We need a self-driving cargo robot that drives under a standing rack, lifts it and carries it away. The buyer is a rental firm that sends robots out to warehouses for a few months at a time, about 1,000 a year. They come back bumped, stepped on and dirty. Floors are indoors, 0 to 40 °C, dusty, and get mopped.

A loaded rack weighs up to 600 kg and is up to 1.2 m square and 1.6 m tall, with its weight no higher than halfway. There is 285 mm clear under it and 600 mm between its legs. Many racks are bent and won't sit evenly. The feet must come at least 25 mm off the floor, in under 6 seconds. I want 1 m/s on the level, and turning on the spot, loaded or not; the empty robot should turn inside a 1 m circle. Fully loaded it has to climb 5 degree ramps, stop on them and stay put when the power goes, and cross 10 mm sills. It should run six hours on a charge and top itself up at a dock. With its battery it must stay under 110 kg, which is what the firm's van lift takes.

People walk around these things, so it will be assessed to ISO 3691-4. It needs to notice people on every side, and anyone must be able to stop it from either side. Staff must be able to move a stopped robot out of the way. Somebody will step on it while it is parked, so whatever sits at the top must take an 80 kg person. Customers swap the battery themselves, without tools. The depot changes wheels and fuses without taking the body's covers off.

---

**What the rack asks for**

1. **Height and stroke.** The deck stands at 265 mm and rises 60, so the feet of a rack with 285 under it come up 265 + 60 − 285 = 40 mm. With the deck at 255 they would come up 30, but at a ramp's foot the feet of a 1.2 m rack would keep only about 5, and next to nothing when the robot backs up the ramp. More stroke instead would drive the rear screws into the pivot shaft 1.5 mm below them.

2. **Forces.** Robot and rack weigh 701 kg, or 6.9 kN. A 5° ramp pulls with 599 N, and rolling at 2% adds 137, so climbing takes 736 N.

**Keeping the driven wheels on the floor**

3. **Two driven wheels at mid-length, four castors.** The robot turns about its middle, and the nose, 445 mm ahead, sweeps a 0.89 m circle. Driven wheels in line with the rear castors would make that 1.5 m.

4. **Rockers instead of sprung wheels.** With a grip of 0.4 the climb needs 920 N on each driven wheel. Springs set to that push down with 1,840 N, but the empty robot weighs only 991 N and would lift off its castors. So a rocker on each side joins drive wheel and front castor, and wheel load grows with payload. A rear rocker carries the rear castor and leans on the first one's toe through a leaf spring. With 1,657 N on each pivot and 411 N on the toe, a drive wheel bears (1,657 × 100 + 411 × 382) / 310 = 1,041 N. The climb then needs a grip of 0.35.

5. **Pivots under the lift.** The lift's screws stand within 10 mm of the pivots, measured along the robot, so the load hardly bends the frame between them. That allows large windows in the side walls for the wheel motors. Each pivot is one end of a 25 mm hardened shaft across the frame. The drive wheel, 61 mm outside the wall, bends it to 1,041 × 61 / 1,180 = 54 MPa at the keeper's slot, its weakest section.

**Two drives in 500 mm of width**

6. **Reducer inside the wheel.** Motor, brake and encoder are 129 mm long and the reducer 76. Reducers inboard of the rockers would make the motors overlap by 98 mm. The reducer therefore sits in a hollow spindle, with two 80 × 100 bearings outside it. A floating spline passes torque only, so the gears carry no wheel load.

7. **Torque.** Each 144 mm wheel needs 736 / 2 × 0.072 = 26.5 Nm to climb. A 1.6 Nm motor through 18:1 gives 27 rated and 44 peak. The 2 Nm spring brake holds 36 Nm, so the pair hold 1,000 N against 599.

**Lifting from a gap of 87 mm**

8. **Four ball screws, not a scissor.** Between lift base and carrier there are 87 mm. A scissor with 440 mm arms and 48 mm between its pins' heights would need 5.9 kN / 0.11 = 54 kN of push. Four 20 × 5 screws carry the load directly. Their nuts turn and the screws rise, which leaves the frame free where the battery crosses.

9. **One belt ties the nuts.** The deck stays level however the rack leans. The reduction is 10 × 40/24 = 16.7:1, giving 12.5 mm/s at 2,500 rpm. The belt sets the limit: 12 kN on the screws puts 333 N on it, and its 12 engaged teeth bear 400. The motor is the wheels' motor and larger than the lift needs, but the depot stocks one type.

10. **Thrust and side load kept apart.** The screws push through spherical washers with play, while four 20 mm posts in linear bushes take braking and slopes.

11. **A bent rack on the deck.** If it bears only on the long edges, 2,950 N acts 101 mm outside each rib. Over the rib's 442 mm, the 7 mm S355 plate sees 83 MPa. Under a twisted rack on two opposite corners a 5 mm plate would reach its yield, 2,950 × 101 / 842 = 354 MPa; 7 mm brings that down to 354 × (5 / 7)² = 181 MPa, for 2 × 2.7 = 5.4 kg more. A 10 mm deck without ribs on a steel carrier would bring the robot to about 113 kg.

**People, feet and fingers**

12. **Seeing and stopping.** Two safety lidars stand at opposite corners, with a stop button in each side and a pressure-sensitive edge behind each bumper. A safety controller has the drivers brake, then cuts torque and brake supply. A key switch releases the brakes for recovery.

13. **The nose.** The camera pod stands on a 10 mm steel beam bolted to a post. A foot at the beam's tip gives 800 × 119.5 / 667 = 143 MPa. On a flank it would break the thin lid, so a 6 mm S355 plate backs the lid, on an aluminium block that lifts it over the cameras. A foot at a flank's edge bends this plate to 800 × 82.5 / 312 = 212 MPa and twists the beam to 800 × 96.5 / 1,040 = 74; at the nose's end it bends the beam to 800 × (119.5 + 47) / 667 = 200.

14. **Fingers.** The deck's rim sinks past the bellows seat with more than 25 mm between them. At the pod a fingertip can still be pinched: the deck's notch comes down 2 mm behind the lid and stops 4.5 above it. That gap has to be opened to 25 mm or guarded before release.

**Power that a customer can swap**

15. **Pack across the robot.** The 25.6 V, 30 Ah pack weighs 7 kg. It slides out through a magnetic hatch by a folding bail, once a finger lifts the drop latch. Two copper contacts at the rear meet the dock.

16. **Cables.** Power runs low in the frame and signals mostly above the lift base. Motor leads have slack for the rockers, and no cable goes to the deck.

**Making 1,000 a year**

- Frame, rockers and deck: laser-cut, bent and welded, because changing plate needs no press tools. Pivot holes are reamed after welding.
- Spindles, hubs, posts and pulleys: turned, with related seats cut in one chucking where they must run true.
- Covers: moulded PC-ABS; the body's shells are 3 mm thick. Front and rear shells share one mould, which makes 2,000 a year.
- Treads: polyurethane moulded into grooves and peg holes of the hub.
- Bought: motors, reducers, ball screws, bearings, castors, battery, sensors and safety units.

**Assembly**

1. Weld and coat the frame; fit shafts and keepers.
2. Slide on the rockers with their drives, then the rear rockers, leaves and castors.
3. Fit drivers, contactor, fuses, dock contacts and battery plug.
4. Build the lift on its base, tension the belt, and lower it until its two dowels enter the frame.
5. Lay the harness; fit end shells, then side shells, then bumpers and lidars.
6. Fit housing, pod, carrier and bellows; bolt on the deck with nine screws.

**Check against the brief**

- 600 kg: met with the rack resting evenly or on both long edges; the lift is rated 9 kN and needs 6.2 with its deck. A twisted rack on two opposite corners is to be tested.
- Under the rack: met, 265 high, which leaves 20, and 500 wide.
- Feet 25 mm up: met on the level with an even rack, 40 in front and about 37 at the rear, where the leaves give. A bent rack also flexes the deck's edges; to be tested. At a ramp's foot the feet of a 1.2 m rack keep only about 15 mm, and about 10 when the robot backs up the ramp; to be tested. The buyer has to say whether the 25 holds there too; it would take more stroke and a lower rear shaft.
- Lift under 6 s: met, 4.8.
- Tall rack: met with its weight centred. The brakes slow it at (1,000 + 137) / 701 = 1.6 m/s²; with its weight 776 mm above the front pivots and 231 behind them, it would tip at 9.81 × 231 / 776 = 2.9. How far off centre the weight may lie has to be worked out.
- 1 m/s: met, 1.2. Turning circle: met, 0.89 m.
- Turning on the spot loaded: to be tested. Swinging the castors may take 32 Nm per wheel, and the whole peak on a very grippy floor.
- 5° ramp: a short climb is met on a dry floor, 26.5 Nm of the peak 44; so is holding without power, 599 N of 1,000. A long climb isn't shown: the rated 27 leaves little to spare, and the 2% for rolling is a guess. At the full 110 kg the climb takes (607 + 139) / 2 × 0.072 = 26.9, so a long one is to be tested; if it overheats the motors, the reducers need a higher ratio. Stopping on it, and its grip when wet, are to be tested.
- 10 mm sill: missed from a standstill when fully loaded. The front castors need about 2,000 N, the rear ones, with 1,657 − 411 = 1,246 on each, about 2,400, and the drives peak at 1,220. With a rolling start, to be tested. The controller has a robot that is stopped at a sill back off and take a run; that jolt has to be tested with a tall rack, and so has the rear castors' run, which is under 300 mm once the drive wheels are across. If a run doesn't carry them over, larger castors are needed.
- Uneven floor: the leaves follow 3 to 4 mm of twist by estimate; beyond that one castor lifts.
- Six hours: to be tested; 768 Wh allows 128 W on average. Rolling fully loaded at 1 m/s takes 137 W at the wheels alone, so six hours of nothing else are missed. The buyer has to say how much of a shift is driven loaded, and the pack has to be sized to that.
- Docking: to be tested.
- Under 110 kg: 101 as modelled. The nut brakes and the receiver for the rack buttons have the other 9 to share; to be weighed.
- 80 kg person: met on the deck, which a foot beside the pod bends to 800 × 154 / 1,135 = 109 MPa, and on the pod over its beam; the pod's flanks and the last 47 mm of its nose, which the lid's plate backs, are to be tested, and with them the lift's base under the pod's post.
- Battery without tools: met. Wheels, castors and fuses from outside: met; only the drive wheel's and the fuses' own small covers are unscrewed. A cracked shell is slow to change, because deck and housing come off first.
- Stopping it from either side: met without a rack; missed under a 1.2 m rack, where the buttons lie 350 mm in. Each rack needs a safety-rated radio stop button on both sides, which the robot links to at each pick and proves before it drives off. How a standing rack's buttons show that they are dead, and the receiver's room, have to be worked out. Noticing people on every side: to be tested.
- Moving a stopped robot: the key frees the wheels while it is held, with a charged pack; a flat one must be swapped first. The push that a laden robot needs is to be tested. Under a 1.2 m rack the key lies 355 mm in, so how staff hold it while they push has to be worked out.
- ISO 3691-4, 0 to 40 °C, bumps, dust and mopping: to be tested. The bumper gives only a few millimetres, so the lidars must keep the stopping distance. The lift's brake acts through the belt. Holding the rack when the belt parts: missed. A monitor then stops the robot, but the rack can sink. So each nut needs its own spring brake; its size, room and weight, and whether it grips before a rack that is being lifted is down again, have to be worked out.

The model that follows has neither the nut brakes nor the rack buttons with their receiver, and it can't be released before they are in and the gap at the pod is opened or guarded.

design.py (build123d, millimetres) builds the pieces and their assembly, and ends with product, the parts list, where each made piece names the folder of its shop programs. Its other words: bodies: what moves as one, the first standing still; joins: how the copies of a body hold; joints: a tree, each at 0 in the pose drawn; after: joints that move first; holds_by: the pair that keeps a setting, or hand, or load; loose: taken away before the rest moves; stops: copies that meet at the end of a range; couples: gears, screws, belts and cables; followers: pushed along until they touch; rolls: how it runs on the floor; cables: drawn only; order: each copy with the way it comes from, and how far; show: about six seconds of the product at work; comes_out: pulls right out; slack: loose by nature, but captive; along: threaded on before the wire is fixed; slings: cloth or cord fast to two bodies; bends: pressed aside as the other moves; in_place: wound, tied or threaded where it sits; carries: the load of its use; yearly: how many are made in a year; spec: the ratings, loads, sizes and flows of such a product; drives: what moves each axis; tools: tool points with their payload; unit: two parts of one bought reducer or screw. Part 1 of 5:

FILE: design.py
"""Underride lifting robot, 600 kg class. The nose points to -y, the robot's left side to +x."""

from functools import cache
from math import acos, atan2, cos, hypot, pi, radians, sin, sqrt, tan

from build123d import *


# Holes: a hole at a screw's own diameter is tapped
CLEAR = {3: 3.4, 4: 4.5, 5: 5.5, 6: 6.6, 8: 9, 10: 11}
PITCH = {3: 0.5, 4: 0.7, 5: 0.8, 6: 1, 8: 1.25, 10: 1.5}
SINK = 2.24  # head of an ISO 10642 screw, in diameters
CLINCH = {4: (5.4, 7.9, 2), 5: (6.4, 8.7, 2), 6: (8.7, 11, 4)}  # self-clinching nuts: hole, body, height
PRESS = 0.03  # interference of bushes, seals and turning bearing rings

# Body
HALF_W, HALF_L, DIAGONAL, CORNER_R = 245, 392, 556, 36  # the cut corners lie on x + y = DIAGONAL
CLEARANCE, BEVEL_Z, TOP_Z = 30, 155, 174
BEVEL = (18, 19, 27)  # inset of the top at the sides, corners and ends
SHELL_T, SEAM_Y, SEAM_GAP, DRAFT, EASE = 3, 265, 0.2, 1, 0.8
BAND_Z, BAND_TOP, BAND_T = 90, 156, 2
LAMP_X, LAMP_Z, CELL, CELL_PITCH, CELLS = 210, 121, 9, 11.5, (5, 4)
LAMP_SIZE, LAMP_T, LAMP_GAP, LAMP_SCREW_X = (68, 48), 1.5, 5, 30.5
EYE_SIZE, PANE_T, PANE_LAP = (88, 24), 1.5, 3
MARKER, MARKER_Y, MARKER_Z = (40, 14, 12), 362, 164
LIDAR_AT, LIDAR_WELL, LIDAR_SCREW = (-167, -303), 55, 20.5
BUTTON_AT, BUTTON_D = (189, -284), 19
ARCH_Y, ARCH_KNEE, ARCH_CROWN, ARCH_Z, ARCH_LIP = 80, 107, 44, 149, 6
LIP_GAP = 56  # in the arch's lip, where the wheel cover rises into it
SILL_X, SILL_Z = (172, 235), 50  # edge of the floor behind each wheel
STOP_Y, STOP_Z, STOP_WELL, STOP_DEPTH, STOP_HOLE = -213, 95, (61, 40), 16, 22.3  # IEC 60947-5-1, 22 mm
HATCH_Y, HATCH_Z, HATCH_SIZE, HATCH_R, HATCH_GAP = 167.5, 110, (114, 70), 7, 0.7
FINGER_NOTCH, NOTCH_DEPTH = (27, 8), 5
HATCH_BACK, MAGNET, MAGNET_GRID = HALF_W - SHELL_T, (4, 10), (92, 32)
RELEASE_AT = (-130, 115)  # key switch in the right side that releases the brakes
BUMPER, BUMPER_Y, BUMPER_TOP, BUMPER_FOOT, BUMPER_TAPER = (-5, -7, -8), 190, 60, 28, 20
BUMPER_T, BUMPER_GAP, HOLLOW_Y, EDGE_RIB = 2, 0.5, 245, (4, 0.3)  # skin, and the height and play of the rib behind it
EDGE_Z, EDGE_SIZE, EDGE_Y = 43, (2.5, 10), 269  # safety edge behind the bumper
STUDS, STUD_GRIP, EARTHS_AT = [(-20, -374), (227, -270), (-227, -270)], 2.5, [(212, 98), (-212, 98)]
STUD_HEADS, STUD_THREAD, STUD_PINS = (9.5, 3), 7, [(-4.5, 0), (4.5, 0)]
SKIRT_Z, SKIRT_SCREW, END_TABS, SIDE_TAB, TAB_W = 52, 3, (-55, 55), 255, (36, 20)  # shell screws behind the bumper
SKIRT_SLOT = (6, CLEAR[SKIRT_SCREW])  # the side shells take them in slots

# Inset housing, bellows and deck
HOUSING_X, HOUSING_Y, HOUSING_DIAGONAL, HOUSING_T, HOUSING_TOP = 155, 284.5, 396, 2, 229
PANEL_X, PANEL_SCREW_X, PANEL_SCREW_Z = 82, 68, 182
LEDGE_X, LEDGE_YS, END_LEDGE = 144, (-150, 0, 150), (35, 262)  # screws in the shells' inner lips
SEAT_T, SEAT_SCREW_X, SEAT_SCREW_YS = 2, 166, (-200, 0, 200)
BELLOWS, PLEAT, PLEATS, TAPE_T = (214, 346, 510), 12, 6, 1.5  # the seat stays 25 inside the rim that sinks past it (ISO 13854, finger)
BELLOWS_NOSE = 364  # beside the pod the fabric overhangs its seat
DECK_X, DECK_Y, DECK_DIAGONAL, DECK_R, DECK_TOP, DECK_T = 244, 376, 552, 36, 265, 7
RIM_Z, RIM_T, RIM_NOTCH, NOTCH_X, NOTCH_Y = 213, 2, 139, 105, -322
RIB_X, RIB_T, RIB_Z = 139, 4, 205  # under the deck
LIFT_Y, STROKE = 21, 60
DECK_BOLTS = [(0, LIFT_Y)] + [(x, LIFT_Y + y) for x in (-121, 121) for y in (-218, -100, 100, 218)]
DECK_TAPS = [(s * x, y) for s in (-1, 1) for x, y in ((155, -361), (155, -290), (123, -290), (100, -262), (100, -181),
                                                      (204, -202), (204, 50), (204, 310), (153, 344), (153, 364), (122, 364))]

# Sensor pod
POD_X, POD_NOSE, POD_NOSE_X, POD_SWEEP, POD_BACK = 100, -445, 20, 35, -324
POD_Z, POD_KNEE, POD_RIM, POD_T, POD_TILT, POD_BILGE, POD_BLEND = 212, 235, 251, 2.5, 28, 11, 2
POD_EYE, POD_EYE_X, POD_EYE_Z = (88, 20), 59, 224
POD_SCREWS, POD_FLOOR_SCREWS = (-436, -331), [(-50, -350), (50, -350), (0, -385)]
CAMERA, CAMERA_GAP, CAMERA_SCREWS = (64, 18, 16), 4, 45
BRACKET_T, TONGUE_X = 3, 56
POD_POST, POD_POST_Y, POD_BOLTS = (40, 25), -266, [(-11, -260), (11, -260)]
BEAM_T, BEAM_TIP, BEAM_SCREWS = 10, (14, -398), [(0, -308), (0, -364)]
LID_PLATE_T, LID_BLOCK, LID_BLOCK_Y, PLATE_SCREWS = 6, (28, 52), -366, [(x, y) for x in (-7.5, 7.5) for y in (-376, -352)]

# Frame
FLOOR_Z, FLOOR_T = 33, 3
FLOOR_TOP = FLOOR_Z + FLOOR_T
WALL_X, WALL_T, WALL_Y, FLANGE_X = 136, 4, 246, 169
WINDOW_TOP, MOTOR_WELL = 122, (9, 37)  # room for the wheel motors to rise and sink
WALL_TENON_YS, BULKHEAD_TENON_X = (-170, 165), 80
BULKHEAD_YS, TENON_W, WELL_Y, WELL_T, WELL_H = (-240, 100, 228), 30, 88, 3, 106
WALL_HEEL, WALL_TAIL, LEAF_WAY = 240, 340, (162, 82)
BASE_Z, BASE_T, BASE_Y = 150, 6, (-280, 290)
BASE_TOP = BASE_Z + BASE_T
BASE_BOLT_X, BASE_BOLT_YS, BASE_DOWEL_Y = 158, (-230, -120, -30, 70, 236, 254), -75
DOWEL_PRESS, DOWEL_SLIP, DOWEL_SLOT, IDLER_PLAY = 5.98, 6.1, (9, 6.3), 0.03
PACK_X, PACK_Z, PACK_SIZE, PACK_PULL = (-216, 231), 76.5, (106, 64), 470  # eight cells of 140 x 100 x 20.5 and their board, in three stacks of three
TRAY_T, TRAY_PLAY, TRAY_END, PLUG_PLATE_T = 1.5, (2.5, 2), -235, 3  # play on each side and above: for the bends, the welds, the coat and the pack's own 0.5
LATCH_X, LATCH_Y, LATCH_Z, LATCH_L, LATCH_T, LATCH_BAR = 232, HATCH_Y - 46, 149, 76, 4, (10, 5)
LATCH_BITE, LATCH_SWING, LATCH_SHOULDER = 3.5, 3.5, 5
PLUG_Z, PLUG_SCREWS, PLUG_NOSE, PLUG_LEAD_IN = 104, 40, (30, 12), 2.5  # off the pack's middle, so that it mates one way up only
BAIL_AT, BAIL_SIZE, BAIL_D = (236, 112), (72, 28), 5
CLAMP_Y, CLAMP_SCREWS, TAIL_GROMMET_AT, TAIL_GROMMET_D = 232, 30, (322, 131), 25
BATTERY_LEADS = [(-228, PLUG_Z + 4.2, 8), (-228, PLUG_Z - 4.2, 8), (-222.5, PLUG_Z, 4)]  # plus, minus and charge: x, z and diameter
GROMMET_D, GROMMET_Z, BASE_GROMMETS = 32, 58, [(100, -127), (0, 72)]
CLIPS_AT, FLOOR_CLIPS_AT = [(s * x, y) for s in (1, -1) for x, y in ((130.5, -42), (130.5, 42), (67.5, -62))], [(0, -120), (0, 45)]
SPEAKER_AT, SPEAKER_SCREWS = (200, 158), 76
DRIVER_SIZE, DRIVER_SCREWS, DRIVER_Y = (28, 90, 56), 70, -322  # they stand ahead of the frame's box, under the front shell
DRIVER_XS, SHUNT_X, PLUG_H = (57, -57, -19), 19, 6  # left wheel, right wheel and lift
MOTOR_PLUG, MOTOR_CABLE = (18, 24, 18), 11.5  # three phases of 4 mm2 and the brake's pair
DRIVER_PORTS = {"motor": (0, 22), "encoder": (7, 2), "safety": (7, -12), "outer": (7, -32), "inner": (-7, -32)}
CONTACTOR_AT, CONTACTOR_SIZE, CONTACTOR_SCREWS = (34, 296), (42, 36, 36), 54
RELAY_AT, RELAY_SIZE, RELAY_SCREWS = (-42, 296), (24, 36, 30), 36
SHELF_X, SHELF_Y, SHELF_Z, SHELF_T = 75, (335, 380), 122, 3
FUSES_SIZE, FUSE_SCREWS, FUSE_COVER_SCREWS, TAIL_OPENING = (72, 50, 28), (86, -14), 62, (96, 60)
DOCK_Y, DOCK_Z, DOCK_X, DOCK_PAD = (362, 380), 105, 26, (36, 22)
DOCK_SCREW_X, DOCK_PAD_SCREWS, TERMINAL_L, TERMINAL_HOLE = 54, 24, 20, 9
LUG_T, LUG_L, LUG_REACH = 0.8, 7, 7

# Castors
CASTOR_X, CASTOR_Y, CASTOR_H, CASTOR_TRAIL, CASTOR_D, CASTOR_ROOM, CASTOR_SWAY = 143, 310, 95, 17, 70, 62, 12
CASTOR_TWIN, CASTOR_PLATE, CASTOR_BOLTS, CASTOR_PLATE_T, PAD_T = 32, (96, 72), (76, 52), 6, 8
PAD_TOP = CASTOR_H + PAD_T

# Rockers
# On each side a rocker joins the drive wheel to the front castor, and a rear rocker with the rear castor leans on its toe by a leaf spring.
# The frame stands on pivots 230 either side of the load, the drive wheels bear a third of the weight, and the leaves give to a twisted floor
PIVOT_Y, PIVOT_Z, PIVOT_D, ROCK = -210, 64, 25, 3.5  # to the steel stops; the foot or crest of a 5 degree ramp asks for 2.5 degrees, a 10 mm sill for 1.8
REAR_PIVOT, REAR_ROCK, REAR_HANG, REAR_RING = (251, 106), 7.5, 6.3, 25
PIVOTS = [(PIVOT_Y, PIVOT_Z), REAR_PIVOT]
ARM_X, ARM_T, ARM_TOP, ARM_LAND = 156, 12, 125.5, 56.5
NECK_TOP, LEAF_SEAT_NOSE = 132, (222, 9)  # the arm's crest over the front pad's edge; front edge and height of the leaf's seat
TOE, ROLLER, ROLLER_STUD = (72, 46), (16, 11), 12
LEAF_X, LEAF_W, LEAF_Y, LEAF_T, LEAF_SCREW_YS, LEAF_TAP = 145, (10, 30), (55, 90, 218, 253), 6, (235, 247), 16  # tip and root; tip, taper, root and end
STOP_LUG_Y, STOP_LUG_T, HORN_Y = -125, 8, (-8, 12)
BOSS_X, BOSS_D, BUSH_D, BUSH_FLANGE = (142, 184), 40, 28, 1.5
SHAFT_END = BOSS_X[1] + BUSH_FLANGE + 0.3
KEEPER_T, KEEPER_DEPTH, KEEPER_SCREWS = 4, 4, 22
BUFFER_Y, BUFFER, BUFFER_STUD, BUFFER_TAP = -95, (20, 15), 10, 14  # they touch at 2.7 degrees, and are squeezed 1.5 at the steel stops

# Drive wheels; heights along the axle count from the rocker's outer face
WHEEL_D, HUB_D, HUB_Z = 144, 130, (4, 62)
AXLE_X, AXLE_Z = ARM_X + ARM_T, WHEEL_D / 2
WHEEL_BEARING, WHEEL_BEARING_Z, SEAL = (80, 100, 10), (16, 35), (90, 110, 8)  # 6816
SPINDLE_PILOT, SPINDLE_END, SPINDLE_BOLT_R, REDUCER_Z = 66, 54, 39, (-28, 48)
FLANGE_T, FLANGE_BOLT_R, FLANGE_HUB = 5, 57, (30, 55, 77)
SPLINE, SPLINE_PLAY = (6, 13, 16, 3.5), 0.15  # ISO 14, 6 x 13 x 16
TREAD_RIBS, TREAD_RIB_DEPTH, TREAD_PEG, TREAD_PEGS = [(14, 20), (46, 52)], 2.5, (8, 4), 12  # keys of the tread in the hub
COVER_D, COVER_FACE_D, COVER_TOP, COVER_T, COVER_SCREW_R = 136, 100, 81, 2.5, 60
WHEEL_RATIO = 18

# Servo motors and reducers of frame size 60
FRAME, MOTOR_PILOT, MOTOR_BOLT_R, SHAFT_D, KEY = 60, 50, 35, 14, (5, 14)
GEAR_PILOT, GEAR_BOLT_R, MOTOR_L, BRAKE_L, ENCODER_L, MOTOR_FLANGE = 40, 26, 85, 28, 16, 7

# Lift; heights of its round pieces count from the top of the base
SCREW_X, SCREW_YS, SCREW_D, SCREW_LEAD, SCREW_FLATS, SCREW_Z = 100, (-200, 242), 20, 5, 14, 120
SCREWS_AT = [(SCREW_X, SCREW_YS[0]), (SCREW_X, SCREW_YS[1]), (-SCREW_X, SCREW_YS[1]), (-SCREW_X, SCREW_YS[0])]
NUT, NUT_FLANGE, NUT_FLATS, NUT_BOLT_R = (36, 30), (58, 10), 44, 23.5  # DIN 69051, 20 x 5
NUT_BEARING, NUT_BEARING_Z, BLOCK_PILOT, BLOCK_BOLT_R, BLOCK_FLANGE = (30, 47, 9), 2, 50, 37.5, (86, 7)
FLOAT = 0.4  # play of the pilots in the base; the carrier takes screws and posts where they stand
BELT_PITCH, BELT_W, BELT_T, BELT_Z, BELT_CORD = 5, 15, 1.7, 44.5, 0.57  # HTD 5M
NUT_TEETH, MOTOR_TEETH, GROOVE_W, GROOVE_DEPTH, TOOTH_R, TEETH_Z = 40, 24, 3.2, 2.1, 0.5, (44, 59)
LIFT_MOTOR_AT, LIFT_MOTOR_Z, LIFT_RATIO, PULLEY_FOOT = (0, -205), 108, 10, 38
STOOL_Z, STOOL_BOLT_R, STOOL_PILOT = (30, 36), 41, 66
IDLERS_AT, IDLER_D, IDLER_BEARING, IDLER_Z = [(48, -145.5), (-48, -145.5)], 60, (8, 22, 7), 45  # steel cords are bent backwards on 60 at the least
IDLER_FOOT, IDLER_TRAVEL, TENSION_BLOCK, TENSION_SCREWS = (40, 12), 4, (36, 12, 15), 24
MONITOR_AT, MONITOR_SIZE, MONITOR_SCREWS, MONITOR_LEVER, MONITOR_ROLLER = (12, 245), (18, 30, 36), 42, 36, 8
POSTS_AT, POST_D, POST_Z = [(x, y) for x in (100, -100) for y in (-75, 75)], 20, BASE_Z - STROKE
GUIDE, GUIDE_FLANGE, GUIDE_BOLT_R = (32, 42), (42, 8), 21.5  # LMK20UU
CARRIER_T, CARRIER_X, CARRIER_Y = 15, 135, (-222, 264)
POCKET, POST_SINK, BALL_SEAT, RETAINER, SCREW_PLAY = 7.5, (15, 8.5), (12, 4), (7.5, 8), 0.5  # spherical washers DIN 6319 M6; hole and shoulder of the retaining screws
CARRIER_Z = DECK_TOP - DECK_T - CARRIER_T
COLLAR, FLAG = (25, 20), (32, 6)
SWITCH_X, SWITCH_ZS, SWITCH_GAP, SWITCH_FOOT = 68, (66, 128), 2, [(50, 64), (50, 86)]
BOARD_SIZE, BOARD_SCREWS, BOARD_T, BOARD_LIFT = (130, 90), (120, 80), 1.6, 8
SOCKETS = {"drives": (40, -37), "safety": (0, -37), "supply": (-22, 37), "precharge": (46, 37), "computer": (26, 37), "up": (10, 37), "down": (-2, 37),
           "battery": (-40, 37), "button": (58, -25),
           **{f"{name} {hand}": (s * 58, y) for hand, s in (("left", 1), ("right", -1)) for name, y in (("front light", -12), ("rear light", 12))}}
SAFETY_Y, SAFETY_SIZE, SAFETY_SCREWS = -78, (84, 46, 34), 96
SAFETY_PORTS = {**{name: (x, 12) for name, x in (("stop left", 36), ("edge left", 27), ("lidar left", 18), ("contactor", 9), ("board", 0),
                                                 ("reset", -9), ("edge right", -18), ("stop right", -27), ("lidar right", -36))},
                "drives": (30, -12), "belt": (12, -12), "brakes": (-30, -12)}
LAMP_SOCKET = (0, 17)
COMPUTER_Y, COMPUTER_SIZE, COMPUTER_SCREWS, PORT_Z = 160, (130, 76, 40), (142, 56), 10
COMPUTER_SIDE_PORTS = {"speaker": (-16, PORT_Z), "earth": (-6, PORT_Z), "lidar": (8, PORT_Z), "antenna": (18, 30)}
COMPUTER_FRONT_PORTS = {"camera left": (58, PORT_Z), "camera right": (-58, PORT_Z), "marker": (-49, PORT_Z), "board": (36, 20)}

LOW = (Align.CENTER, Align.CENTER, Align.MIN)
HIGH = (Align.CENTER, Align.CENTER, Align.MAX)
CUT = Mode.SUBTRACT


def level(z):
    return Plane.XY.offset(z)


def side(x):
    """A plane at x on which points are (y, z)."""
    return Plane.YZ.offset(x)


def across(y):
    """A plane at y on which points are (x, z); it faces the nose."""
    return Plane.XZ.offset(-y)


def grid(a, b, x=0, y=0):
    return [(x + i * a / 2, y + j * b / 2) for i in (-1, 1) for j in (-1, 1)]


def ring(r, count, start=0):
    return [(r * cos(radians(start + 360 * k / count)), r * sin(radians(start + 360 * k / count))) for k in range(count)]


def around(centres, points):
    return [(cx + x, cy + y) for cx, cy in centres for x, y in points]


def both_sides(points):
    """A half outline and its mirror image in x."""
    return [*points, *[(-p[0], *p[1:]) for p in reversed(points)]]


def both_ends(points):
    """Points of the front end, and where they fall on the rear end, which is the front turned about."""
    return [*points, *[(-x, -y) for x, y in points]]


def rocked(point, angle, pivot=PIVOTS[0]):
    """Where a point (y, z) comes to when it swings about a pivot."""
    return tuple(Vector(pivot) + (Vector(point) - Vector(pivot)).rotate(Axis.Z, angle))[:2]


def outline(points, plane=Plane.XY):
    """A closed sketch; a point's third number rounds that corner."""
    with BuildSketch(plane) as sketch:
        Polygon(*[p[:2] for p in points], align=None)
        for x, y, r in (p for p in points if len(p) > 2):
            fillet(sketch.vertices().sort_by_distance((x, y, 0))[0], r)
    return sketch.sketch


def strip(points, t, r, plane=Plane.XY):
    """The section of bent sheet: it lies left of the line through the points, with inside radius r."""
    ways = [(Vector(b) - Vector(a)).normalized() for a, b in zip(points, points[1:])]
    near, far = [], []
    for p, a, b in zip(points, [ways[0], *ways], [*ways, ways[-1]]):
        q = Vector(p) + Vector(-a.Y - b.Y, a.X + b.X) * (t / (1 + a.dot(b)))
        turn = a.cross(b).Z
        radii = [(), ()] if abs(turn) < 1e-9 else [(r + t,), (r,)] if turn > 0 else [(r,), (r + t,)]
        near.append((*p, *radii[0]))
        far.append((q.X, q.Y, *radii[1]))
    return outline(near + far[::-1], plane)


def oblong(size, plane, r=None):
    """A rectangle with round corners, or a slot with round ends."""
    with BuildSketch(plane) as sketch:
        if r:
            RectangleRounded(*size, r)
        else:
            SlotOverall(*size)
    return sketch.sketch


def turned(profile):
    """The half section (radius, height) of a round piece."""
    return outline(profile, Plane.XZ)


def drill(plane, points, d, depth):
    with Locations(plane), Locations(*points):
        Hole(d / 2, depth)


def countersink(plane, points, screw, depth):
    with Locations(plane), Locations(*points):
        Cone(CLEAR[screw] / 2, SINK * screw / 2, (SINK * screw - CLEAR[screw]) / 2, align=HIGH, mode=CUT)
        Cylinder(CLEAR[screw] / 2, depth, align=HIGH, mode=CUT)


# ---------------------------------------------------------------- Shells

def end_line(inset, y=SEAM_Y):
    """The left-hand half of the body's front, from the seam at y to the end wall; the short sides lean in for the mould."""
    s, c, e = inset if isinstance(inset, tuple) else (inset,) * 3
    lean, diagonal = tan(radians(DRAFT)), DIAGONAL - c * sqrt(2)
    knee = (diagonal - HALF_W + s - lean * SEAM_Y) / (1 - lean)
    return [(HALF_W - s - lean * (y - SEAM_Y), -y), (diagonal - knee, -knee), (diagonal - HALF_L + e, e - HALF_L)]


def end_plan(z, inset, y=SEAM_Y):
    start, knee, corner = end_line(inset, y)
    r = CORNER_R - (inset[1] if isinstance(inset, tuple) else inset)
    return outline(both_sides([start, (*knee, r), (*corner, r)]), level(z))


def housing_line(inset, y):
    """The front half of the inset housing's outline, from y forward."""
    diagonal, x, end = HOUSING_DIAGONAL - inset * sqrt(2), HOUSING_X - inset, HOUSING_Y - inset
    return [(x, -y), (x, x - diagonal), (diagonal - end, -end)]


SHOULDER_Z = BEVEL_Z + BAND_T * (TOP_Z - BEVEL_Z) / BEVEL[0]
EYE_PLANE = Plane((0, (BAND_T + BEVEL[2]) / 2 - HALF_L, (SHOULDER_Z + TOP_Z) / 2), (1, 0, 0), (0, SHOULDER_Z - TOP_Z, BEVEL[2] - BAND_T))
LAMP_PLANES = [Plane((s * LAMP_X, LAMP_X - DIAGONAL, LAMP_Z), (1, s, 0), (s, -1, 0)).offset(-BAND_T) for s in (1, -1)]
LIDAR_PLANE = Plane((*LIDAR_AT, BASE_TOP), (1, 1, 0), (0, 0, 1))
LIP_INSET = 5


def end_room(wall, y):
    """The front end's skin less a wall of that thickness: skirt, band seat and bevel."""
    share = wall / SHELL_T
    with BuildPart() as room:
        extrude(end_plan(FLOOR_Z - share, wall, y), BAND_Z - wall - FLOOR_Z + share)
        extrude(end_plan(BAND_Z - wall, BAND_T + wall, y), SHOULDER_Z - 0.4 * wall - BAND_Z + wall)
        loft([end_plan(SHOULDER_Z - 0.4 * wall, BAND_T + wall, y), end_plan(TOP_Z - wall, tuple(b + 0.4 * wall for b in BEVEL), y)], ruled=True)
        fillet(room.edges().group_by(Axis.Z)[-1].sort_by(Axis.Y)[:-1], 4 - wall)
    return room.part


def pane_seat(plane, size, wall):
    """A window's opening, with the rebate for its pane."""
    with BuildPart() as seat:
        extrude(oblong(size, plane.offset(1)), -1 - PANE_T)
        extrude(oblong((size[0] - 2 * PANE_LAP, size[1] - 2 * PANE_LAP), plane), -wall - 0.5)
    return seat.part


def end_top_openings():
    """Lidar well, button hole and the screw holes of the inner lip."""
    top = level(TOP_Z + 1)
    with BuildPart() as openings:
        extrude(oblong((LIDAR_WELL,) * 2, LIDAR_PLANE.offset(TOP_Z + 1 - BASE_TOP), 10), -SHELL_T - 1)
        with BuildSketch(top):
            with Locations(BUTTON_AT):
                Circle(BUTTON_D / 2 + 0.1)
            with Locations(*[(s * END_LEDGE[0], -END_LEDGE[1]) for s in (-1, 1)]):
                Circle(CLEAR[4] / 2)
        extrude(amount=-SHELL_T - 1)
    return openings.part


@cache
def end_moulding():
    """Front and rear come from one mould."""
    ledge_x, ledge_y = END_LEDGE
    with BuildPart() as shell:
        add(end_room(0, SEAM_Y + SEAM_GAP))
        add(end_room(SHELL_T, SEAM_Y - 1), mode=CUT)
        extrude(outline(both_sides(housing_line(LIP_INSET, 0)), level(TOP_Z + 1)), -SHELL_T - 2, mode=CUT)
        for x in (-ledge_x, ledge_x):  # screw tabs under the inset housing
            extrude(outline([(x - 12, -HOUSING_Y), (x + 12, -HOUSING_Y), (x + 8, 8 - ledge_y, 4), (x - 8, 8 - ledge_y, 4)], level(TOP_Z)), -SHELL_T)
        add(end_top_openings(), mode=CUT)
        for s in (-1, 1):  # openings behind the band for the lights, the dock contacts and the fuses
            extrude(oblong((54, LAMP_SIZE[1] + 4), across(-300).shift_origin((s * (LAMP_X - 2.5), -300, LAMP_Z)), 2), 100, mode=CUT)
        extrude(oblong(TAIL_OPENING, across(-380).shift_origin((0, -380, SHELF_Z)), 4), 20, mode=CUT)
        countersink(across(-HALF_L), [(x, SKIRT_Z) for x in END_TABS], SKIRT_SCREW, SHELL_T)
        notch = [(-SEAM_Y, EDGE_Z - 2.4), (-SEAM_Y, EDGE_Z + 2.4), (-EDGE_Y - 2, EDGE_Z + 2, 1.5), (-EDGE_Y - 2, EDGE_Z - 2, 1.5)]
        extrude(outline(notch, side(0)), HALF_W + 1, both=True, mode=CUT)  # the safety edge's lead is laid in from the seam
    return shell.part


@cache
def make_end_shell():
    with BuildPart() as shell:
        add(end_moulding())
        add(pane_seat(EYE_PLANE, EYE_SIZE, SHELL_T), mode=CUT)
    return shell.part


def side_section(wall, y):
    """The side's skin less a wall of that thickness, open toward the middle and the floor."""
    low = CLEARANCE - wall
    return outline([(0, low), (HALF_W - wall, low), (HALF_W - wall, BEVEL_Z - 0.4 * wall, 4 - wall),
                    (HALF_W - BEVEL[0] - 0.4 * wall, TOP_Z - wall, 4 - wall), (0, TOP_Z - wall)], across(y))


def arch(grow, x):
    y, slope = ARCH_Y + grow, 0.4 * grow
    half = [(y, CLEARANCE), (y, ARCH_KNEE + slope, 6 + grow), (ARCH_CROWN + slope, ARCH_Z + grow, 6 + grow)]
    return outline(both_sides(half), side(x))


def wheel_arch():
    with BuildPart() as opening:
        loft([arch(EASE, HALF_W), arch(0, HALF_W - EASE), arch(-0.3, HALF_W - ARCH_LIP)], ruled=True)
    return opening.part


def stop_well(wall):
    """The recess that guards the stop button, or the outside of its wall."""
    mouth, floor = side(HALF_W - wall).shift_origin((HALF_W - wall, STOP_Y, STOP_Z)), STOP_DEPTH
    with BuildPart() as well:
        loft([oblong([v + 2 * (wall + grow) for v in STOP_WELL], mouth.offset(-depth)) for grow, depth in ((EASE, 0), (0, EASE), (-1.5, floor))], ruled=True)
    return well.part


def skirt_sinks():
    """The countersinks of a side shell's two slots"""
    sink = SINK * SKIRT_SCREW - CLEAR[SKIRT_SCREW]
    with BuildPart() as sinks:
        for mouth in SKIRT_MOUTHS:
            extrude(oblong([v + sink for v in SKIRT_SLOT], mouth), -sink / 2, taper=45)
    return sinks.part


SKIRT_MOUTHS = [side(HALF_W).shift_origin((HALF_W, y, SKIRT_Z)) for y in (-SIDE_TAB, SIDE_TAB)]
HATCH_PLANE = Plane((HALF_W, HATCH_Y, HATCH_Z), (0, 1, 0), (1, 0, 0))
MAGNETS = [side(PACK_X[1]).shift_origin((PACK_X[1], y, z)) for y, z in grid(*MAGNET_GRID, HATCH_Y, HATCH_Z)]
HATCH_EDGES = [HATCH_PLANE.shift_origin((HALF_W, HATCH_Y, HATCH_Z + s * HATCH_SIZE[1] / 2)) for s in (-1, 1)]


@cache
def side_shell():
    end = SEAM_Y - SEAM_GAP
    with BuildPart() as shell:
        extrude(side_section(0, end), 2 * end)
        extrude(side_section(SHELL_T, SEAM_Y), 2 * SEAM_Y, mode=CUT)
        lip, diagonal = LEDGE_X - 7, HOUSING_DIAGONAL - LIP_INSET * sqrt(2)
        reach = LEDGE_YS[-1] + 20
        inner = [(-1, SEAM_Y), (diagonal - SEAM_Y, SEAM_Y), (HOUSING_X - LIP_INSET, diagonal - HOUSING_X + LIP_INSET), (HOUSING_X - LIP_INSET, reach + 12), (lip, reach)]
        extrude(outline(inner + [(x, -y) for x, y in reversed(inner)], level(TOP_Z + 1)), -SHELL_T - 2, mode=CUT)
        for y in LEDGE_YS:  # open slots for the screws under the inset housing
            extrude(outline([(lip - 1, y - 3), (LEDGE_X + 3, y - 2.4, 2), (LEDGE_X + 3, y + 2.4, 2), (lip - 1, y + 3)], level(TOP_Z + 1)), -SHELL_T - 2, mode=CUT)
        loft([arch(2.5, HALF_W - SHELL_T), arch(2.4, HALF_W - ARCH_LIP)], ruled=True)
        add(wheel_arch(), mode=CUT)
        with Locations((HALF_W - SHELL_T - ARCH_LIP / 2, 0, ARCH_Z)):
            Box(ARCH_LIP, LIP_GAP, 6, mode=CUT)
        for s in (-1, 1):
            extrude(outline([(s * (ARCH_Y - 1), CLEARANCE + 7), (s * (ARCH_Y + 7), CLEARANCE - 1), (s * (ARCH_Y - 1), CLEARANCE - 1)], side(HALF_W)), -ARCH_LIP, mode=CUT)
            with Locations((HALF_W, s * (BUMPER_Y + 49), FLOOR_Z)):  # the bumper's foot passes under the shell
                Box(20, 100, 10, align=HIGH, mode=CUT)
        add(stop_well(SHELL_T))
        add(stop_well(0), mode=CUT)
        drill(side(HALF_W - STOP_DEPTH), [(STOP_Y, STOP_Z)], STOP_HOLE, 5)
        for mouth in SKIRT_MOUTHS:  # the seams locate the shell, and the slots take up its shrinkage
            extrude(oblong(SKIRT_SLOT, mouth), -SHELL_T, mode=CUT)
        add(skirt_sinks(), mode=CUT)
    return shell.part


def finger_notch(wall=0):
    """The notch under the hatch, or the outside of its wall."""
    with BuildPart() as notch:
        loft([oblong([v + 2 * (wall - draft) for v in FINGER_NOTCH], HATCH_EDGES[0].offset(-depth), 3 + wall - draft)
              for draft, depth in ((0, wall), (0.3, NOTCH_DEPTH + wall))], ruled=True)
    return notch.part


@cache
def make_left_shell():
    with BuildPart() as shell:
        add(side_shell())
        add(finger_notch(2))
        extrude(oblong([v + 2 * HATCH_GAP for v in HATCH_SIZE], HATCH_PLANE, HATCH_R + HATCH_GAP), -NOTCH_DEPTH - 2, mode=CUT)
        add(finger_notch(), mode=CUT)
    return shell.part


@cache
def make_right_shell():
    """The left side's mirror image with the brake release in place of the hatch"""
    with BuildPart() as shell:
        add(side_shell())
        drill(side(HALF_W), [RELEASE_AT], BUTTON_D + 0.2, SHELL_T)
        mirror(about=Plane.YZ, mode=Mode.REPLACE)
    return shell.part


def hatch_lips():
    """Room for a finger nail behind the hatch's long edges"""
    with BuildPart() as room:
        for edge in HATCH_EDGES:
            extrude(oblong((FINGER_NOTCH[0], 12), edge.offset(-SHELL_T), 3), SHELL_T / 2)
    return room.part


@cache
def make_hatch():
    """Four magnets hold it to the pack's steel case, either way up. A nail hooks its lower edge, or a push on its upper edge tips it out."""
    with BuildPart() as hatch:
        extrude(oblong(HATCH_SIZE, HATCH_PLANE, HATCH_R), -SHELL_T)
        add(hatch_lips(), mode=CUT)
        for seat in MAGNETS:  # magnet bosses
            with Locations(seat):
                Cone(3.5, 3.7, HATCH_BACK - seat.origin.X, align=LOW)
                Cone(MAGNET[0] / 2 + 0.15, MAGNET[0] / 2 + 0.03, MAGNET[1], align=LOW, mode=CUT)
    return hatch.part


FUSES_AT, FUSES_Z = (0, HALF_L - BAND_T - FUSES_SIZE[1] / 2), SHELF_Z + FUSES_SIZE[2] / 2
FUSE_FACE, FUSE_COVER_HOLES = FUSES_SIZE[::2], [(s * FUSE_COVER_SCREWS / 2, 0) for s in (-1, 1)]


def band(rear):
    """Gloss black strip, bent hot; its square holes are the grid of the corner lights."""
    line = both_sides(end_line(0, SEAM_Y + SEAM_GAP))[::-1]
    with BuildPart() as part:
        extrude(strip(line, BAND_T, CORNER_R - BAND_T, level(BAND_Z)), BAND_TOP - BAND_Z)
        with BuildSketch(*LAMP_PLANES):
            with GridLocations(CELL_PITCH, CELL_PITCH, *CELLS):
                Rectangle(CELL, CELL)
        extrude(amount=BAND_T, mode=CUT)
        if rear:
            extrude(oblong([v + 2 for v in FUSE_FACE], across(-HALF_L).shift_origin((0, -HALF_L, FUSES_Z)), 3), -BAND_T, mode=CUT)
            for x in (-DOCK_X, DOCK_X):
                extrude(oblong([v + 1.5 for v in DOCK_PAD], across(-HALF_L).shift_origin((x, -HALF_L, DOCK_Z)), 1), -BAND_T, mode=CUT)
    return part.part


@cache
def make_front_band():
    return band(rear=False)


@cache
def make_rear_band():
    """With openings for the dock contacts and the fuses"""
    return band(rear=True)


@cache
def make_fuse_cover():
    """Lies flush in the rear band; with its two screws out, the fuses are pulled from outside"""
    with BuildPart() as cover:
        extrude(oblong(FUSE_FACE, Plane.XY, 2), BAND_T)
        drill(Plane.XY, FUSE_COVER_HOLES, CLEAR[3], BAND_T)
    return cover.part


def pane(size):
    with BuildPart() as part:
        extrude(oblong([v - 0.5 for v in size], Plane.XY), -PANE_T)
    return part.part


@cache
def make_bevel_window():
    return pane(EYE_SIZE)


@cache
def make_pod_window():
    return pane(POD_EYE)


LAMP_SCREWS = [(-LAMP_SCREW_X, 0), (LAMP_SCREW_X, 0)]


@cache
def make_diffuser():
    with BuildPart() as diffuser:
        extrude(oblong(LAMP_SIZE, Plane.XY, 2), -LAMP_T)
        with BuildSketch():
            with GridLocations(CELL_PITCH, CELL_PITCH, *CELLS):
                Rectangle(CELL - 0.4, CELL - 0.4)
        extrude(amount=BAND_T, taper=2)
        with Locations(level(-LAMP_T)), Locations(*LAMP_SCREWS):
            Cone(2.4, 2.6, LAMP_GAP, align=HIGH)
        drill(level(-LAMP_T - LAMP_GAP), LAMP_SCREWS, 1.85, LAMP_GAP + 0.5)
    return diffuser.part


@cache
def make_light_board():
    """Twenty LEDs, one behind each cell"""
    with BuildPart() as board:
        extrude(oblong(LAMP_SIZE, Plane.XY, 2), BOARD_T)
        drill(Plane.XY, LAMP_SCREWS, 2.7, BOARD_T)
    return board.part


def bumper_plan(z, inset, y=BUMPER_Y):
    start, knee, corner = end_line(inset)
    r = CORNER_R - (inset[1] if isinstance(inset, tuple) else inset)
    return outline(both_sides([(start[0], -y), start, (*knee, r), (*corner, r)]), level(z))


def bumper_room():
    """The bumper is a hollow skin that stands clear of the shell, so that a push goes by its rib to the safety edge"""
    skin, (rib, play) = tuple(v + BUMPER_T for v in BUMPER), EDGE_RIB
    rows = (FLOOR_Z, -1), (CLEARANCE + 6, skin), (BUMPER_TOP - 7, skin), (BUMPER_TOP - 2, -BUMPER_GAP), (BUMPER_TOP + 1, -BUMPER_GAP)
    with BuildPart() as room:
        loft([bumper_plan(z, inset, HOLLOW_Y) for z, inset in rows], ruled=True)
        with BuildSketch(level(EDGE_Z - rib / 2)):
            add(bumper_plan(0, BUMPER))
            add(bumper_plan(0, -EDGE_SIZE[0] - play), mode=CUT)
        extrude(amount=rib, mode=CUT)
    return room.part


@cache
def make_bumper():
    with BuildPart() as bumper:
        loft([bumper_plan(CLEARANCE, -1.5), bumper_plan(CLEARANCE + 5, BUMPER), bumper_plan(BUMPER_TOP - 6, BUMPER), bumper_plan(BUMPER_TOP, -1.5)], ruled=True)
        extrude(bumper_plan(FLOOR_Z, 0), BUMPER_TOP, mode=CUT)
        extrude(bumper_plan(CLEARANCE, BUMPER_FOOT), BUMPER_TOP, mode=CUT)
        add(bumper_room(), mode=CUT)
        for s in (-1, 1):  # the arms run out toward the shell
            x = HALF_W - BUMPER[0]
            extrude(outline([(s * (HALF_W + 1.2), -BUMPER_Y), (s * (x + 1), -BUMPER_Y), (s * (x + 1), -BUMPER_Y - BUMPER_TAPER)], level(CLEARANCE)), BUMPER_TOP, dir=(0, 0, 1), mode=CUT)
        with BuildSketch(side(0)):
            with Locations((-BUMPER_Y, BUMPER_TOP)):
                Rectangle(28, 28)
            with Locations((-BUMPER_Y - 14, BUMPER_TOP - 14)):
                Circle(14, mode=CUT)
        extrude(amount=HALF_W + 10, both=True, mode=CUT)
        with BuildSketch(level(CLEARANCE)):
            with Locations(*[(s * CASTOR_X, -CASTOR_Y) for s in (-1, 1)]):
                SlotCenterToCenter(CASTOR_SWAY, 2 * CASTOR_ROOM + 2, rotation=90)
        extrude(amount=FLOOR_Z - CLEARANCE, mode=CUT)
        drill(level(CLEARANCE), STUDS, 9.7, FLOOR_Z - CLEARANCE)
    return bumper.part


# ---------------------------------------------------------------- Inset housing and deck

LEAD_HOLE, LEAD_D = (136, HOUSING_DIAGONAL - 136, 192), 7


@cache
def make_housing_half():
    """One long wall with its two cut corners; it stands on the shells' lips and carries the bellows seat."""
    t, (_, knee, corner) = HOUSING_T, housing_line(0, 0)
    front = [(PANEL_SCREW_X - 10, -HOUSING_Y), corner, knee]
    wall = front + [(x, -y) for x, y in reversed(front)]
    foot, head = LEDGE_YS[-1] + 12, SEAT_SCREW_YS[-1] + 12
    with BuildPart() as half:
        extrude(strip(wall, t, t, level(TOP_Z + 0.5)), HOUSING_TOP - 2 * t - TOP_Z - 0.5)
        with Locations((HOUSING_X, 0, TOP_Z)):  # reliefs beside the foot
            Box(10, 2 * (foot + t), 2 * t + 1, align=LOW, mode=CUT)
        extrude(strip([(LEDGE_X - 6, TOP_Z), (HOUSING_X, TOP_Z), (HOUSING_X, TOP_Z + 2 * t + 1)], t, t, across(foot)), 2 * foot)
        extrude(strip([(HOUSING_X, HOUSING_TOP - 10), (HOUSING_X, HOUSING_TOP - t), (SEAT_SCREW_X + 8, HOUSING_TOP - t)], t, t, across(head)), 2 * head)
        for s in (-1, 1):
            drill(across(s * HOUSING_Y), [(PANEL_SCREW_X, PANEL_SCREW_Z)], CLINCH[5][0], t)
        drill(level(TOP_Z), [(LEDGE_X, y) for y in LEDGE_YS], CLEAR[4], t)
        drill(Plane(LEAD_HOLE, z_dir=(1, 1, 0)), [(0, 0)], LEAD_D, t)  # for the antenna's lead
        drill(level(HOUSING_TOP), [(SEAT_SCREW_X, y) for y in SEAT_SCREW_YS], CLINCH[4][0], t)
    return half.part


PANEL_SCREWS = [(s * PANEL_SCREW_X, PANEL_SCREW_Z) for s in (-1, 1)]
PANEL_Y, EAR_X = HOUSING_Y + HOUSING_T, TONGUE_X + BRACKET_T
TONGUE_Z = POD_Z + POD_T
BEAM_Z, TONGUE_UNDER = TONGUE_Z + BRACKET_T, Plane((0, 0, TONGUE_Z), (-1, 0, 0), (0, 0, -1))


@cache
def make_rear_panel():
    """Shuts the inset housing behind"""
    with BuildPart() as panel:
        extrude(outline([(x, z, 2) for x, z in both_sides([(PANEL_X, TOP_Z + 0.5), (PANEL_X, HOUSING_TOP - 1)])], across(PANEL_Y)), HOUSING_T)
        drill(across(PANEL_Y), PANEL_SCREWS, CLEAR[5], HOUSING_T)
    return panel.part


def pod_eye(s):
    """The plane of the pod's left (1) or right (-1) window: it looks outward and down."""
    sweep, tilt = radians(POD_SWEEP), radians(POD_TILT)
    y = POD_NOSE + (POD_EYE_X - POD_NOSE_X) * tan(sweep) + (POD_KNEE - POD_EYE_Z) * tan(tilt) / cos(sweep)
    return Plane((s * POD_EYE_X, y, POD_EYE_Z), (cos(sweep), s * sin(sweep), 0), (s * sin(sweep) * cos(tilt), -cos(sweep) * cos(tilt), -sin(tilt)))


def camera_seat(s):
    return pod_eye(s).offset(-CAMERA_GAP - CAMERA[2])


@cache
def make_pod_bracket():
    """The inset housing's front panel; its tongue carries the pod and both depth cameras, and its ears stand in the bellows seat"""
    t, tilt, width = BRACKET_T, radians(POD_TILT), CAMERA_SCREWS + 12
    rise = camera_seat(1).origin.Z - TONGUE_Z
    root, tabs, ends = rise * tan(tilt) + 8, [], []
    for s in (1, -1):
        seat = camera_seat(s)
        out = Vector(seat.z_dir.X, seat.z_dir.Y, 0).normalized()
        foot = Vector(seat.origin.X, seat.origin.Y, TONGUE_Z)
        tabs.append(Plane(foot, out, out.cross(Vector(0, 0, 1))))
        ends.append([foot - out * root + seat.x_dir * (s * k * width / 2) for k in (1, -1)])
    (outer, inner), relief, top = ends[0], TONGUE_Z - t - 1, HOUSING_TOP + SEAT_T
    with BuildPart() as bracket:
        extrude(outline(both_sides([(PANEL_X, TOP_Z + 0.5, 2), (PANEL_X, top, 1.5), (EAR_X, top, 1.5), (EAR_X, relief)]), across(-HOUSING_Y)), t)
        extrude(strip([(-HOUSING_Y, relief), (-HOUSING_Y, TONGUE_Z + t), (-HOUSING_Y - 12, TONGUE_Z + t)], t, t, side(0)), TONGUE_X, both=True)
        extrude(outline(both_sides([(TONGUE_X, -HOUSING_Y - 12), (outer.X, outer.Y), (inner.X, inner.Y)]), level(TONGUE_Z)), t)
        for plane in tabs:
            extrude(strip([(-root, 0), (-rise * tan(tilt), 0), (7 * sin(tilt), rise + 7 * cos(tilt))], t, t, plane), width / 2, both=True)
        for s in (1, -1):
            drill(camera_seat(s), [(-CAMERA_SCREWS / 2, 0), (CAMERA_SCREWS / 2, 0)], CLEAR[3], t)
        drill(across(-HOUSING_Y), PANEL_SCREWS, CLEAR[5], t)
        drill(level(TONGUE_Z), POD_FLOOR_SCREWS, 3, t)
        countersink(TONGUE_UNDER, BEAM_SCREWS, 4, t)
    return bracket.part


@cache
def make_pod_beam():
    """Backs the bracket's tongue and takes a foot on the pod's lid to the lift's base"""
    width, depth = POD_POST
    with BuildPart() as beam:
        extrude(outline(both_sides([(width / 2, POD_POST_Y + depth / 2, 2), (width / 2, POD_BACK), (*BEAM_TIP, 4)]), level(BEAM_Z)), BEAM_T, dir=(0, 0, 1))
        drill(level(BEAM_Z), POD_BOLTS, CLEAR[6], BEAM_T)
        drill(level(BEAM_Z), BEAM_SCREWS, 4, BEAM_T)
        drill(level(BEAM_Z), PLATE_SCREWS, 5, BEAM_T)
        drill(level(BEAM_Z), [(0, POD_SCREWS[1])], 3, BEAM_T)
        drill(level(BEAM_Z), POD_FLOOR_SCREWS[2:], CLEAR[4], BEAM_T)  # room for a pod screw's tip
    return beam.part


POD_POST_TAP = 17


@cache
def make_pod_post():
    """Stands on the lift's base behind the front panel, under the pod's beam"""
    with BuildPart() as post:
        with Locations((0, POD_POST_Y, BASE_TOP)):
            Box(*POD_POST, BEAM_Z - BASE_TOP, align=LOW)
        for z in (BASE_TOP, BEAM_Z):
            drill(level(z), POD_BOLTS, 6, POD_POST_TAP)
    return post.part

def pod_plan(z, front, flank, back):
    sweep = radians(POD_SWEEP)
    nose_x, nose = POD_NOSE_X - front * tan(sweep / 2), POD_NOSE + front
    x = POD_X - flank
    return outline(both_sides([(x, back), (x, nose + (x - nose_x) * tan(sweep), 14 - flank), (nose_x, nose, 14 - flank)]), level(z))


def pod_room(wall, back, top):
    slope = tan(radians(POD_TILT))
    floor, knee, blend = POD_Z + wall, POD_KNEE + wall * tan(radians(POD_TILT) / 2), POD_BLEND - wall / 2
    foot = wall + (knee - floor) * slope
    with BuildPart() as room:
        loft([pod_plan(floor, foot + blend, wall + 5, back), pod_plan(floor + blend, foot - blend * slope, wall + 4.5, back), pod_plan(knee, wall, wall, back),
              pod_plan(top, wall - 0.3, wall - 0.3, back)], ruled=True)
        flank = POD_X - wall + 0.2  # the flanks round off into the floor
        bilge = [(flank - 5, floor - 0.2, POD_BILGE - wall), (flank, knee), (POD_X + 5, knee + 1), (POD_X + 5, top + 1)]
        extrude(outline(both_sides(bilge), across(0)), 1 - POD_NOSE, dir=(0, -1, 0), mode=Mode.INTERSECT)
    return room.part


POD_BOSS_Z = POD_RIM - 4


@cache
def pod_moulding():
    with BuildPart() as pod:
        add(pod_room(0, -PANEL_Y - 5, POD_RIM))
        add(pod_room(POD_T, -PANEL_Y, POD_RIM), mode=CUT)
        extrude(outline([(POD_BACK, POD_RIM + 1), (POD_BACK + 0.5, HOUSING_TOP - 1), (0, HOUSING_TOP - 1), (0, POD_RIM + 1)], side(0)), POD_X + 1, both=True, mode=CUT)
        with BuildPart() as boss:  # for the lid's front screw
            with Locations((0, POD_SCREWS[0], POD_BOSS_Z)):
                Cone(3.4, 3, POD_BOSS_Z - POD_Z, align=HIGH)
            add(pod_room(POD_T / 2, POD_BACK, POD_RIM), mode=Mode.INTERSECT)
        with Locations((0, POD_SCREWS[0], POD_BOSS_Z)):
            Cone(1.05, 1.15, 10, align=HIGH, mode=CUT)
        countersink(Plane((0, 0, POD_Z), (-1, 0, 0), (0, 0, -1)), POD_FLOOR_SCREWS, 3, POD_T)
        drill(level(POD_Z), [(0, POD_SCREWS[1])], 5, POD_T)  # drain
    return pod.part


@cache
def make_pod():
    with BuildPart() as pod:
        add(pod_moulding())
        for s in (1, -1):
            add(pane_seat(pod_eye(s), POD_EYE, POD_T), mode=CUT)
    return pod.part


WELL_FEET = (POD_BOSS_Z, BEAM_Z + BEAM_T)
LID_PLATE_Z = POD_RIM - LID_PLATE_T


@cache
def make_lid_block():
    """Stands on the pod's beam and lifts the lid's plate over the cameras"""
    foot = WELL_FEET[1]
    with BuildPart() as block:
        with Locations((0, LID_BLOCK_Y, foot)):
            Box(*LID_BLOCK, LID_PLATE_Z - foot, align=LOW)
        drill(level(foot), PLATE_SCREWS, CLEAR[5], LID_PLATE_Z - foot)
    return block.part


@cache
def make_lid_plate():
    """Backs the pod's lid, so that a foot on its flanks or nose bears on the beam; it is notched for the lid's two screw wells"""
    with BuildPart() as plate:
        extrude(pod_plan(LID_PLATE_Z, 3.5, 3.5, POD_BACK - 4), LID_PLATE_T, dir=(0, 0, 1))
        with Locations((0, POD_SCREWS[0] - 3.5, POD_RIM), (0, POD_SCREWS[1] + 3.5, POD_RIM)):
            Box(13, 20, 2 * LID_PLATE_T + 2, mode=CUT)
        countersink(level(POD_RIM), PLATE_SCREWS, 5, LID_PLATE_T)
    return plate.part


def lid_wells():
    with BuildPart() as wells:
        for y, foot in zip(POD_SCREWS, WELL_FEET):
            depth = POD_RIM + POD_T - foot - 2
            with Locations((0, y, foot + 2)):
                Cone(3, 3 + depth * tan(radians(DRAFT)), depth, align=LOW)
    return wells.part


@cache
def make_pod_lid():
    top, back = POD_RIM + POD_T, POD_BACK - 0.2
    with BuildPart() as lid:
        loft([pod_plan(POD_RIM, -0.3, -0.3, back), pod_plan(POD_RIM + 0.7, -0.2, -0.2, back), pod_plan(top, 1.8, 1.8, back)], ruled=True)
        apron = POD_X - POD_T - 1  # shuts the pod behind
        loft([outline(both_sides([(apron, back), (apron, back - 2.2)]), level(POD_RIM)),
              outline(both_sides([(apron - 0.4, back - 0.3), (apron - 0.4, back - 1.9)]), level(HOUSING_TOP + 1))], ruled=True)
        loft([outline(both_sides([(half, back - 1), (half, POD_SCREWS[1])]), level(z)) for half, z in ((4.2, POD_RIM), (3.9, HOUSING_TOP + 1))], ruled=True)  # ties the rear well to it
        for y, foot in zip(POD_SCREWS, WELL_FEET):
            with Locations((0, y, foot)):
                Cone(4.6, 4.6 + (POD_RIM - foot) * tan(radians(DRAFT)), POD_RIM - foot, align=LOW)
                Cylinder(CLEAR[3] / 2, 2, align=LOW, mode=CUT)
        add(lid_wells(), mode=CUT)
    return lid.part


ANTENNA_H, ANTENNA_DEPTH, ANTENNA_WINGS, ANTENNA_T = 50, 6, (27, 52), 1.8
ANTENNA_PLANE = Plane((HOUSING_Y - HOUSING_DIAGONAL, -HOUSING_Y, TOP_Z + 1.5 + ANTENNA_H / 2), (cos(pi / 8), -sin(pi / 8), 0), (-sin(pi / 8), -cos(pi / 8), 0))


def roof(depth, r):
    """All that lies within that depth of the housing's corner."""
    rise, reach = depth / cos(pi / 8), 90
    with BuildPart() as part:
        extrude(outline([(reach, rise - reach * tan(pi / 8)), (0, rise, r), (-reach, rise - reach * tan(pi / 8)), (-reach, -50), (reach, -50)], Plane.XZ), 60, both=True)
    return part.part


def antenna_room(wall):
    right, left = (w * cos(pi / 8) - wall for w in ANTENNA_WINGS)
    with BuildPart() as part:
        loft([oblong((right + left - shrink, ANTENNA_H - 2 * wall - shrink), Plane(((right - left) / 2, 0, z)), 4 - wall) for z, shrink in ((-24, 0), (10, 2))], ruled=True)
        add(roof(ANTENNA_DEPTH - wall, 6 - wall), mode=Mode.INTERSECT)
    return part.part


@cache
def make_antenna_cover():
    with BuildPart() as cover:
        add(antenna_room(0))
        add(antenna_room(ANTENNA_T), mode=CUT)
        add(roof(0, 2 * HOUSING_T), mode=CUT)
    return cover.part


def notched(x, y, diagonal, notch_x, notch_y, r, nose):
    """An octagon with a notch in its front for the pod."""
    corners = [(notch_x, notch_y), (notch_x, -nose), (diagonal - nose, -nose), (x, x - diagonal), (x, diagonal - x), (diagonal - y, y)]
    return both_sides([(*p, radius) if radius else p for p, radius in zip(corners, r)])


def bellows_plan(z, inset, grow=0, nose=BELLOWS_NOSE):
    x, y, diagonal = BELLOWS
    return outline(notched(x - inset, y - inset, diagonal - inset * sqrt(2), NOTCH_X + 3 + inset, NOTCH_Y + 3 + inset, [grow] * 6, nose - inset), level(z))


SEAT_SCREWS = [(s * SEAT_SCREW_X, y) for s in (1, -1) for y in SEAT_SCREW_YS]


@cache
def make_bellows_seat():
    """Roofs the gap between the inset housing and the bellows"""
    with BuildPart() as seat:
        extrude(bellows_plan(HOUSING_TOP, -1, 3, BELLOWS[1]), SEAT_T)
        _, knee, (x, y) = housing_line(3, 0)
        opening = [(*knee, 6), (x + 6, y + 6, 6)]
        extrude(outline(both_sides([(x, -y, r) for x, y, r in reversed(opening)] + opening), level(HOUSING_TOP)), SEAT_T, mode=CUT)
        with BuildSketch(level(HOUSING_TOP)):  # slots for the pod bracket's ears
            with Locations(*[(s * (EAR_X + PANEL_X) / 2, -HOUSING_Y - BRACKET_T / 2) for s in (-1, 1)]):
                Rectangle(PANEL_X - EAR_X + 2, BRACKET_T + 0.8)
        extrude(amount=SEAT_T, mode=CUT)
        drill(level(HOUSING_TOP), SEAT_SCREWS, CLEAR[4], SEAT_T)
    return seat.part


@cache
def make_deck():
    with BuildPart() as deck:
        extrude(outline(notched(DECK_X, DECK_Y, DECK_DIAGONAL, NOTCH_X, NOTCH_Y, (4, 3, *[DECK_R] * 4), DECK_Y), level(DECK_TOP)), -DECK_T)
        countersink(level(DECK_TOP), DECK_BOLTS, 6, DECK_T)
        drill(level(DECK_TOP), DECK_TAPS, 4, DECK_T)
    return deck.part


@cache
def make_deck_rim():
    """Half of the rim, from the notch to the middle of the rear; the other half is the same strip upside down."""
    corner, knee = DECK_DIAGONAL - DECK_Y, DECK_DIAGONAL - DECK_X
    line = [(RIM_NOTCH, -DECK_Y), (corner, -DECK_Y), (DECK_X, -knee), (DECK_X, knee), (corner, DECK_Y), (0, DECK_Y)]
    with BuildPart() as rim:
        extrude(strip(line, RIM_T, DECK_R - RIM_T), (DECK_TOP - DECK_T - RIM_Z) / 2, both=True)
    return rim.part


@cache
def make_deck_rib():
    """Stiffens the deck between two ball screws, so that screws and posts stay upright under the load"""
    (front, rear), top = SCREW_YS, DECK_TOP - DECK_T
    with BuildPart() as rib:
        extrude(outline([(front, top), (front, top - 15, 4), (front + 90, RIB_Z, 20), (rear - 90, RIB_Z, 20), (rear, top - 15, 4), (rear, top)]), RIB_T)
    return rib.part


COVER_SEAT = HUB_Z[1] + FLANGE_T


def cover_profile(wall):
    r, face, top = COVER_D / 2 - wall, COVER_FACE_D / 2 - 0.3 * wall, COVER_TOP - wall
    return [(0, HUB_Z[1] + 0.5), (r, HUB_Z[1] + 0.5), (r - 0.2, COVER_SEAT + 1.5 - 0.4 * wall, 3.5 - wall), (face, top, 14 - wall), (0, top)]


def cover_wells():
    with BuildPart() as wells:
        with Locations(level(COVER_SEAT + 2)), PolarLocations(COVER_SCREW_R, 6):
            Cone(3.9, 4.2, 12, align=LOW)
    return wells.part


@cache
def make_wheel_cover():
    screws = ring(COVER_SCREW_R, 6)
    with BuildPart() as cover:
        revolve(turned(cover_profile(0)), Axis.Z)
        with BuildPart(mode=CUT):
            revolve(turned(cover_profile(COVER_T)), Axis.Z)
            with Locations(level(COVER_SEAT)), Locations(*screws):
                Cone(5.4, 5.7, 12, align=LOW, mode=CUT)
        add(cover_wells(), mode=CUT)
        drill(level(COVER_SEAT), screws, CLEAR[3], 3)
    return cover.part


TREAD_PEG_SEATS = [Plane((x, y, sum(HUB_Z) / 2), (0, 0, 1), (x, y, 0)) for x, y in ring(HUB_D / 2, TREAD_PEGS)]


def tread_keys():
    """Two ribs hold the tread sideways in the hub, and a ring of pegs takes the torque"""
    seat, (d, depth) = HUB_D / 2, TREAD_PEG
    with BuildPart() as keys:
        for low, high in TREAD_RIBS:
            revolve(turned([(seat - TREAD_RIB_DEPTH, low), (seat + 1, low), (seat + 1, high), (seat - TREAD_RIB_DEPTH, high)]), Axis.Z)
        with Locations(*[plane.offset(1) for plane in TREAD_PEG_SEATS]):
            Cylinder(d / 2, depth + 1, align=HIGH)
    return keys.part


@cache
def make_tyre():
    """Polyurethane tread, moulded on the hub; it is crowned a little."""
    (low, high), r, seat = HUB_Z, WHEEL_D / 2, HUB_D / 2
    with BuildPart() as tyre:
        revolve(turned([(seat, low), (r - 0.5, low, 3), (r, (low + high) / 2), (r - 0.5, high, 3), (seat, high)]), Axis.Z)
        add(tread_keys())
    return tyre.part


# ---------------------------------------------------------------- Frame

CASTORS_AT = [(CASTOR_X, -CASTOR_Y), (-CASTOR_X, -CASTOR_Y), (CASTOR_X, CASTOR_Y), (-CASTOR_X, CASTOR_Y)]
DRIVER_INSERTS = [(0, s * DRIVER_SCREWS / 2) for s in (-1, 1)]
DRIVER_HOLES = [(x, DRIVER_Y + y) for x in (*DRIVER_XS, SHUNT_X) for _, y in DRIVER_INSERTS]
SPEAKERS_AT = [(s * SPEAKER_AT[0], SPEAKER_AT[1]) for s in (1, -1)]
SPEAKER_HOLES = [(x, y + s * SPEAKER_SCREWS / 2) for x, y in SPEAKERS_AT for s in (-1, 1)]
WALL_OUT, TENON_Z = WALL_X + WALL_T, FLOOR_Z + 0.5
WALL_TOP, UNDERSIDE = BASE_Z - 2 * WALL_T, Plane((0, 0, FLOOR_Z), (-1, 0, 0), (0, 0, -1))
TRAY_Y = [HATCH_Y + s * (PACK_SIZE[0] / 2 + TRAY_PLAY[0] + TRAY_T) for s in (-1, 1)]
TRAY_Z, TRAY_TOP = PACK_Z - TRAY_T, PACK_Z + PACK_SIZE[1] + TRAY_PLAY[1] + TRAY_T
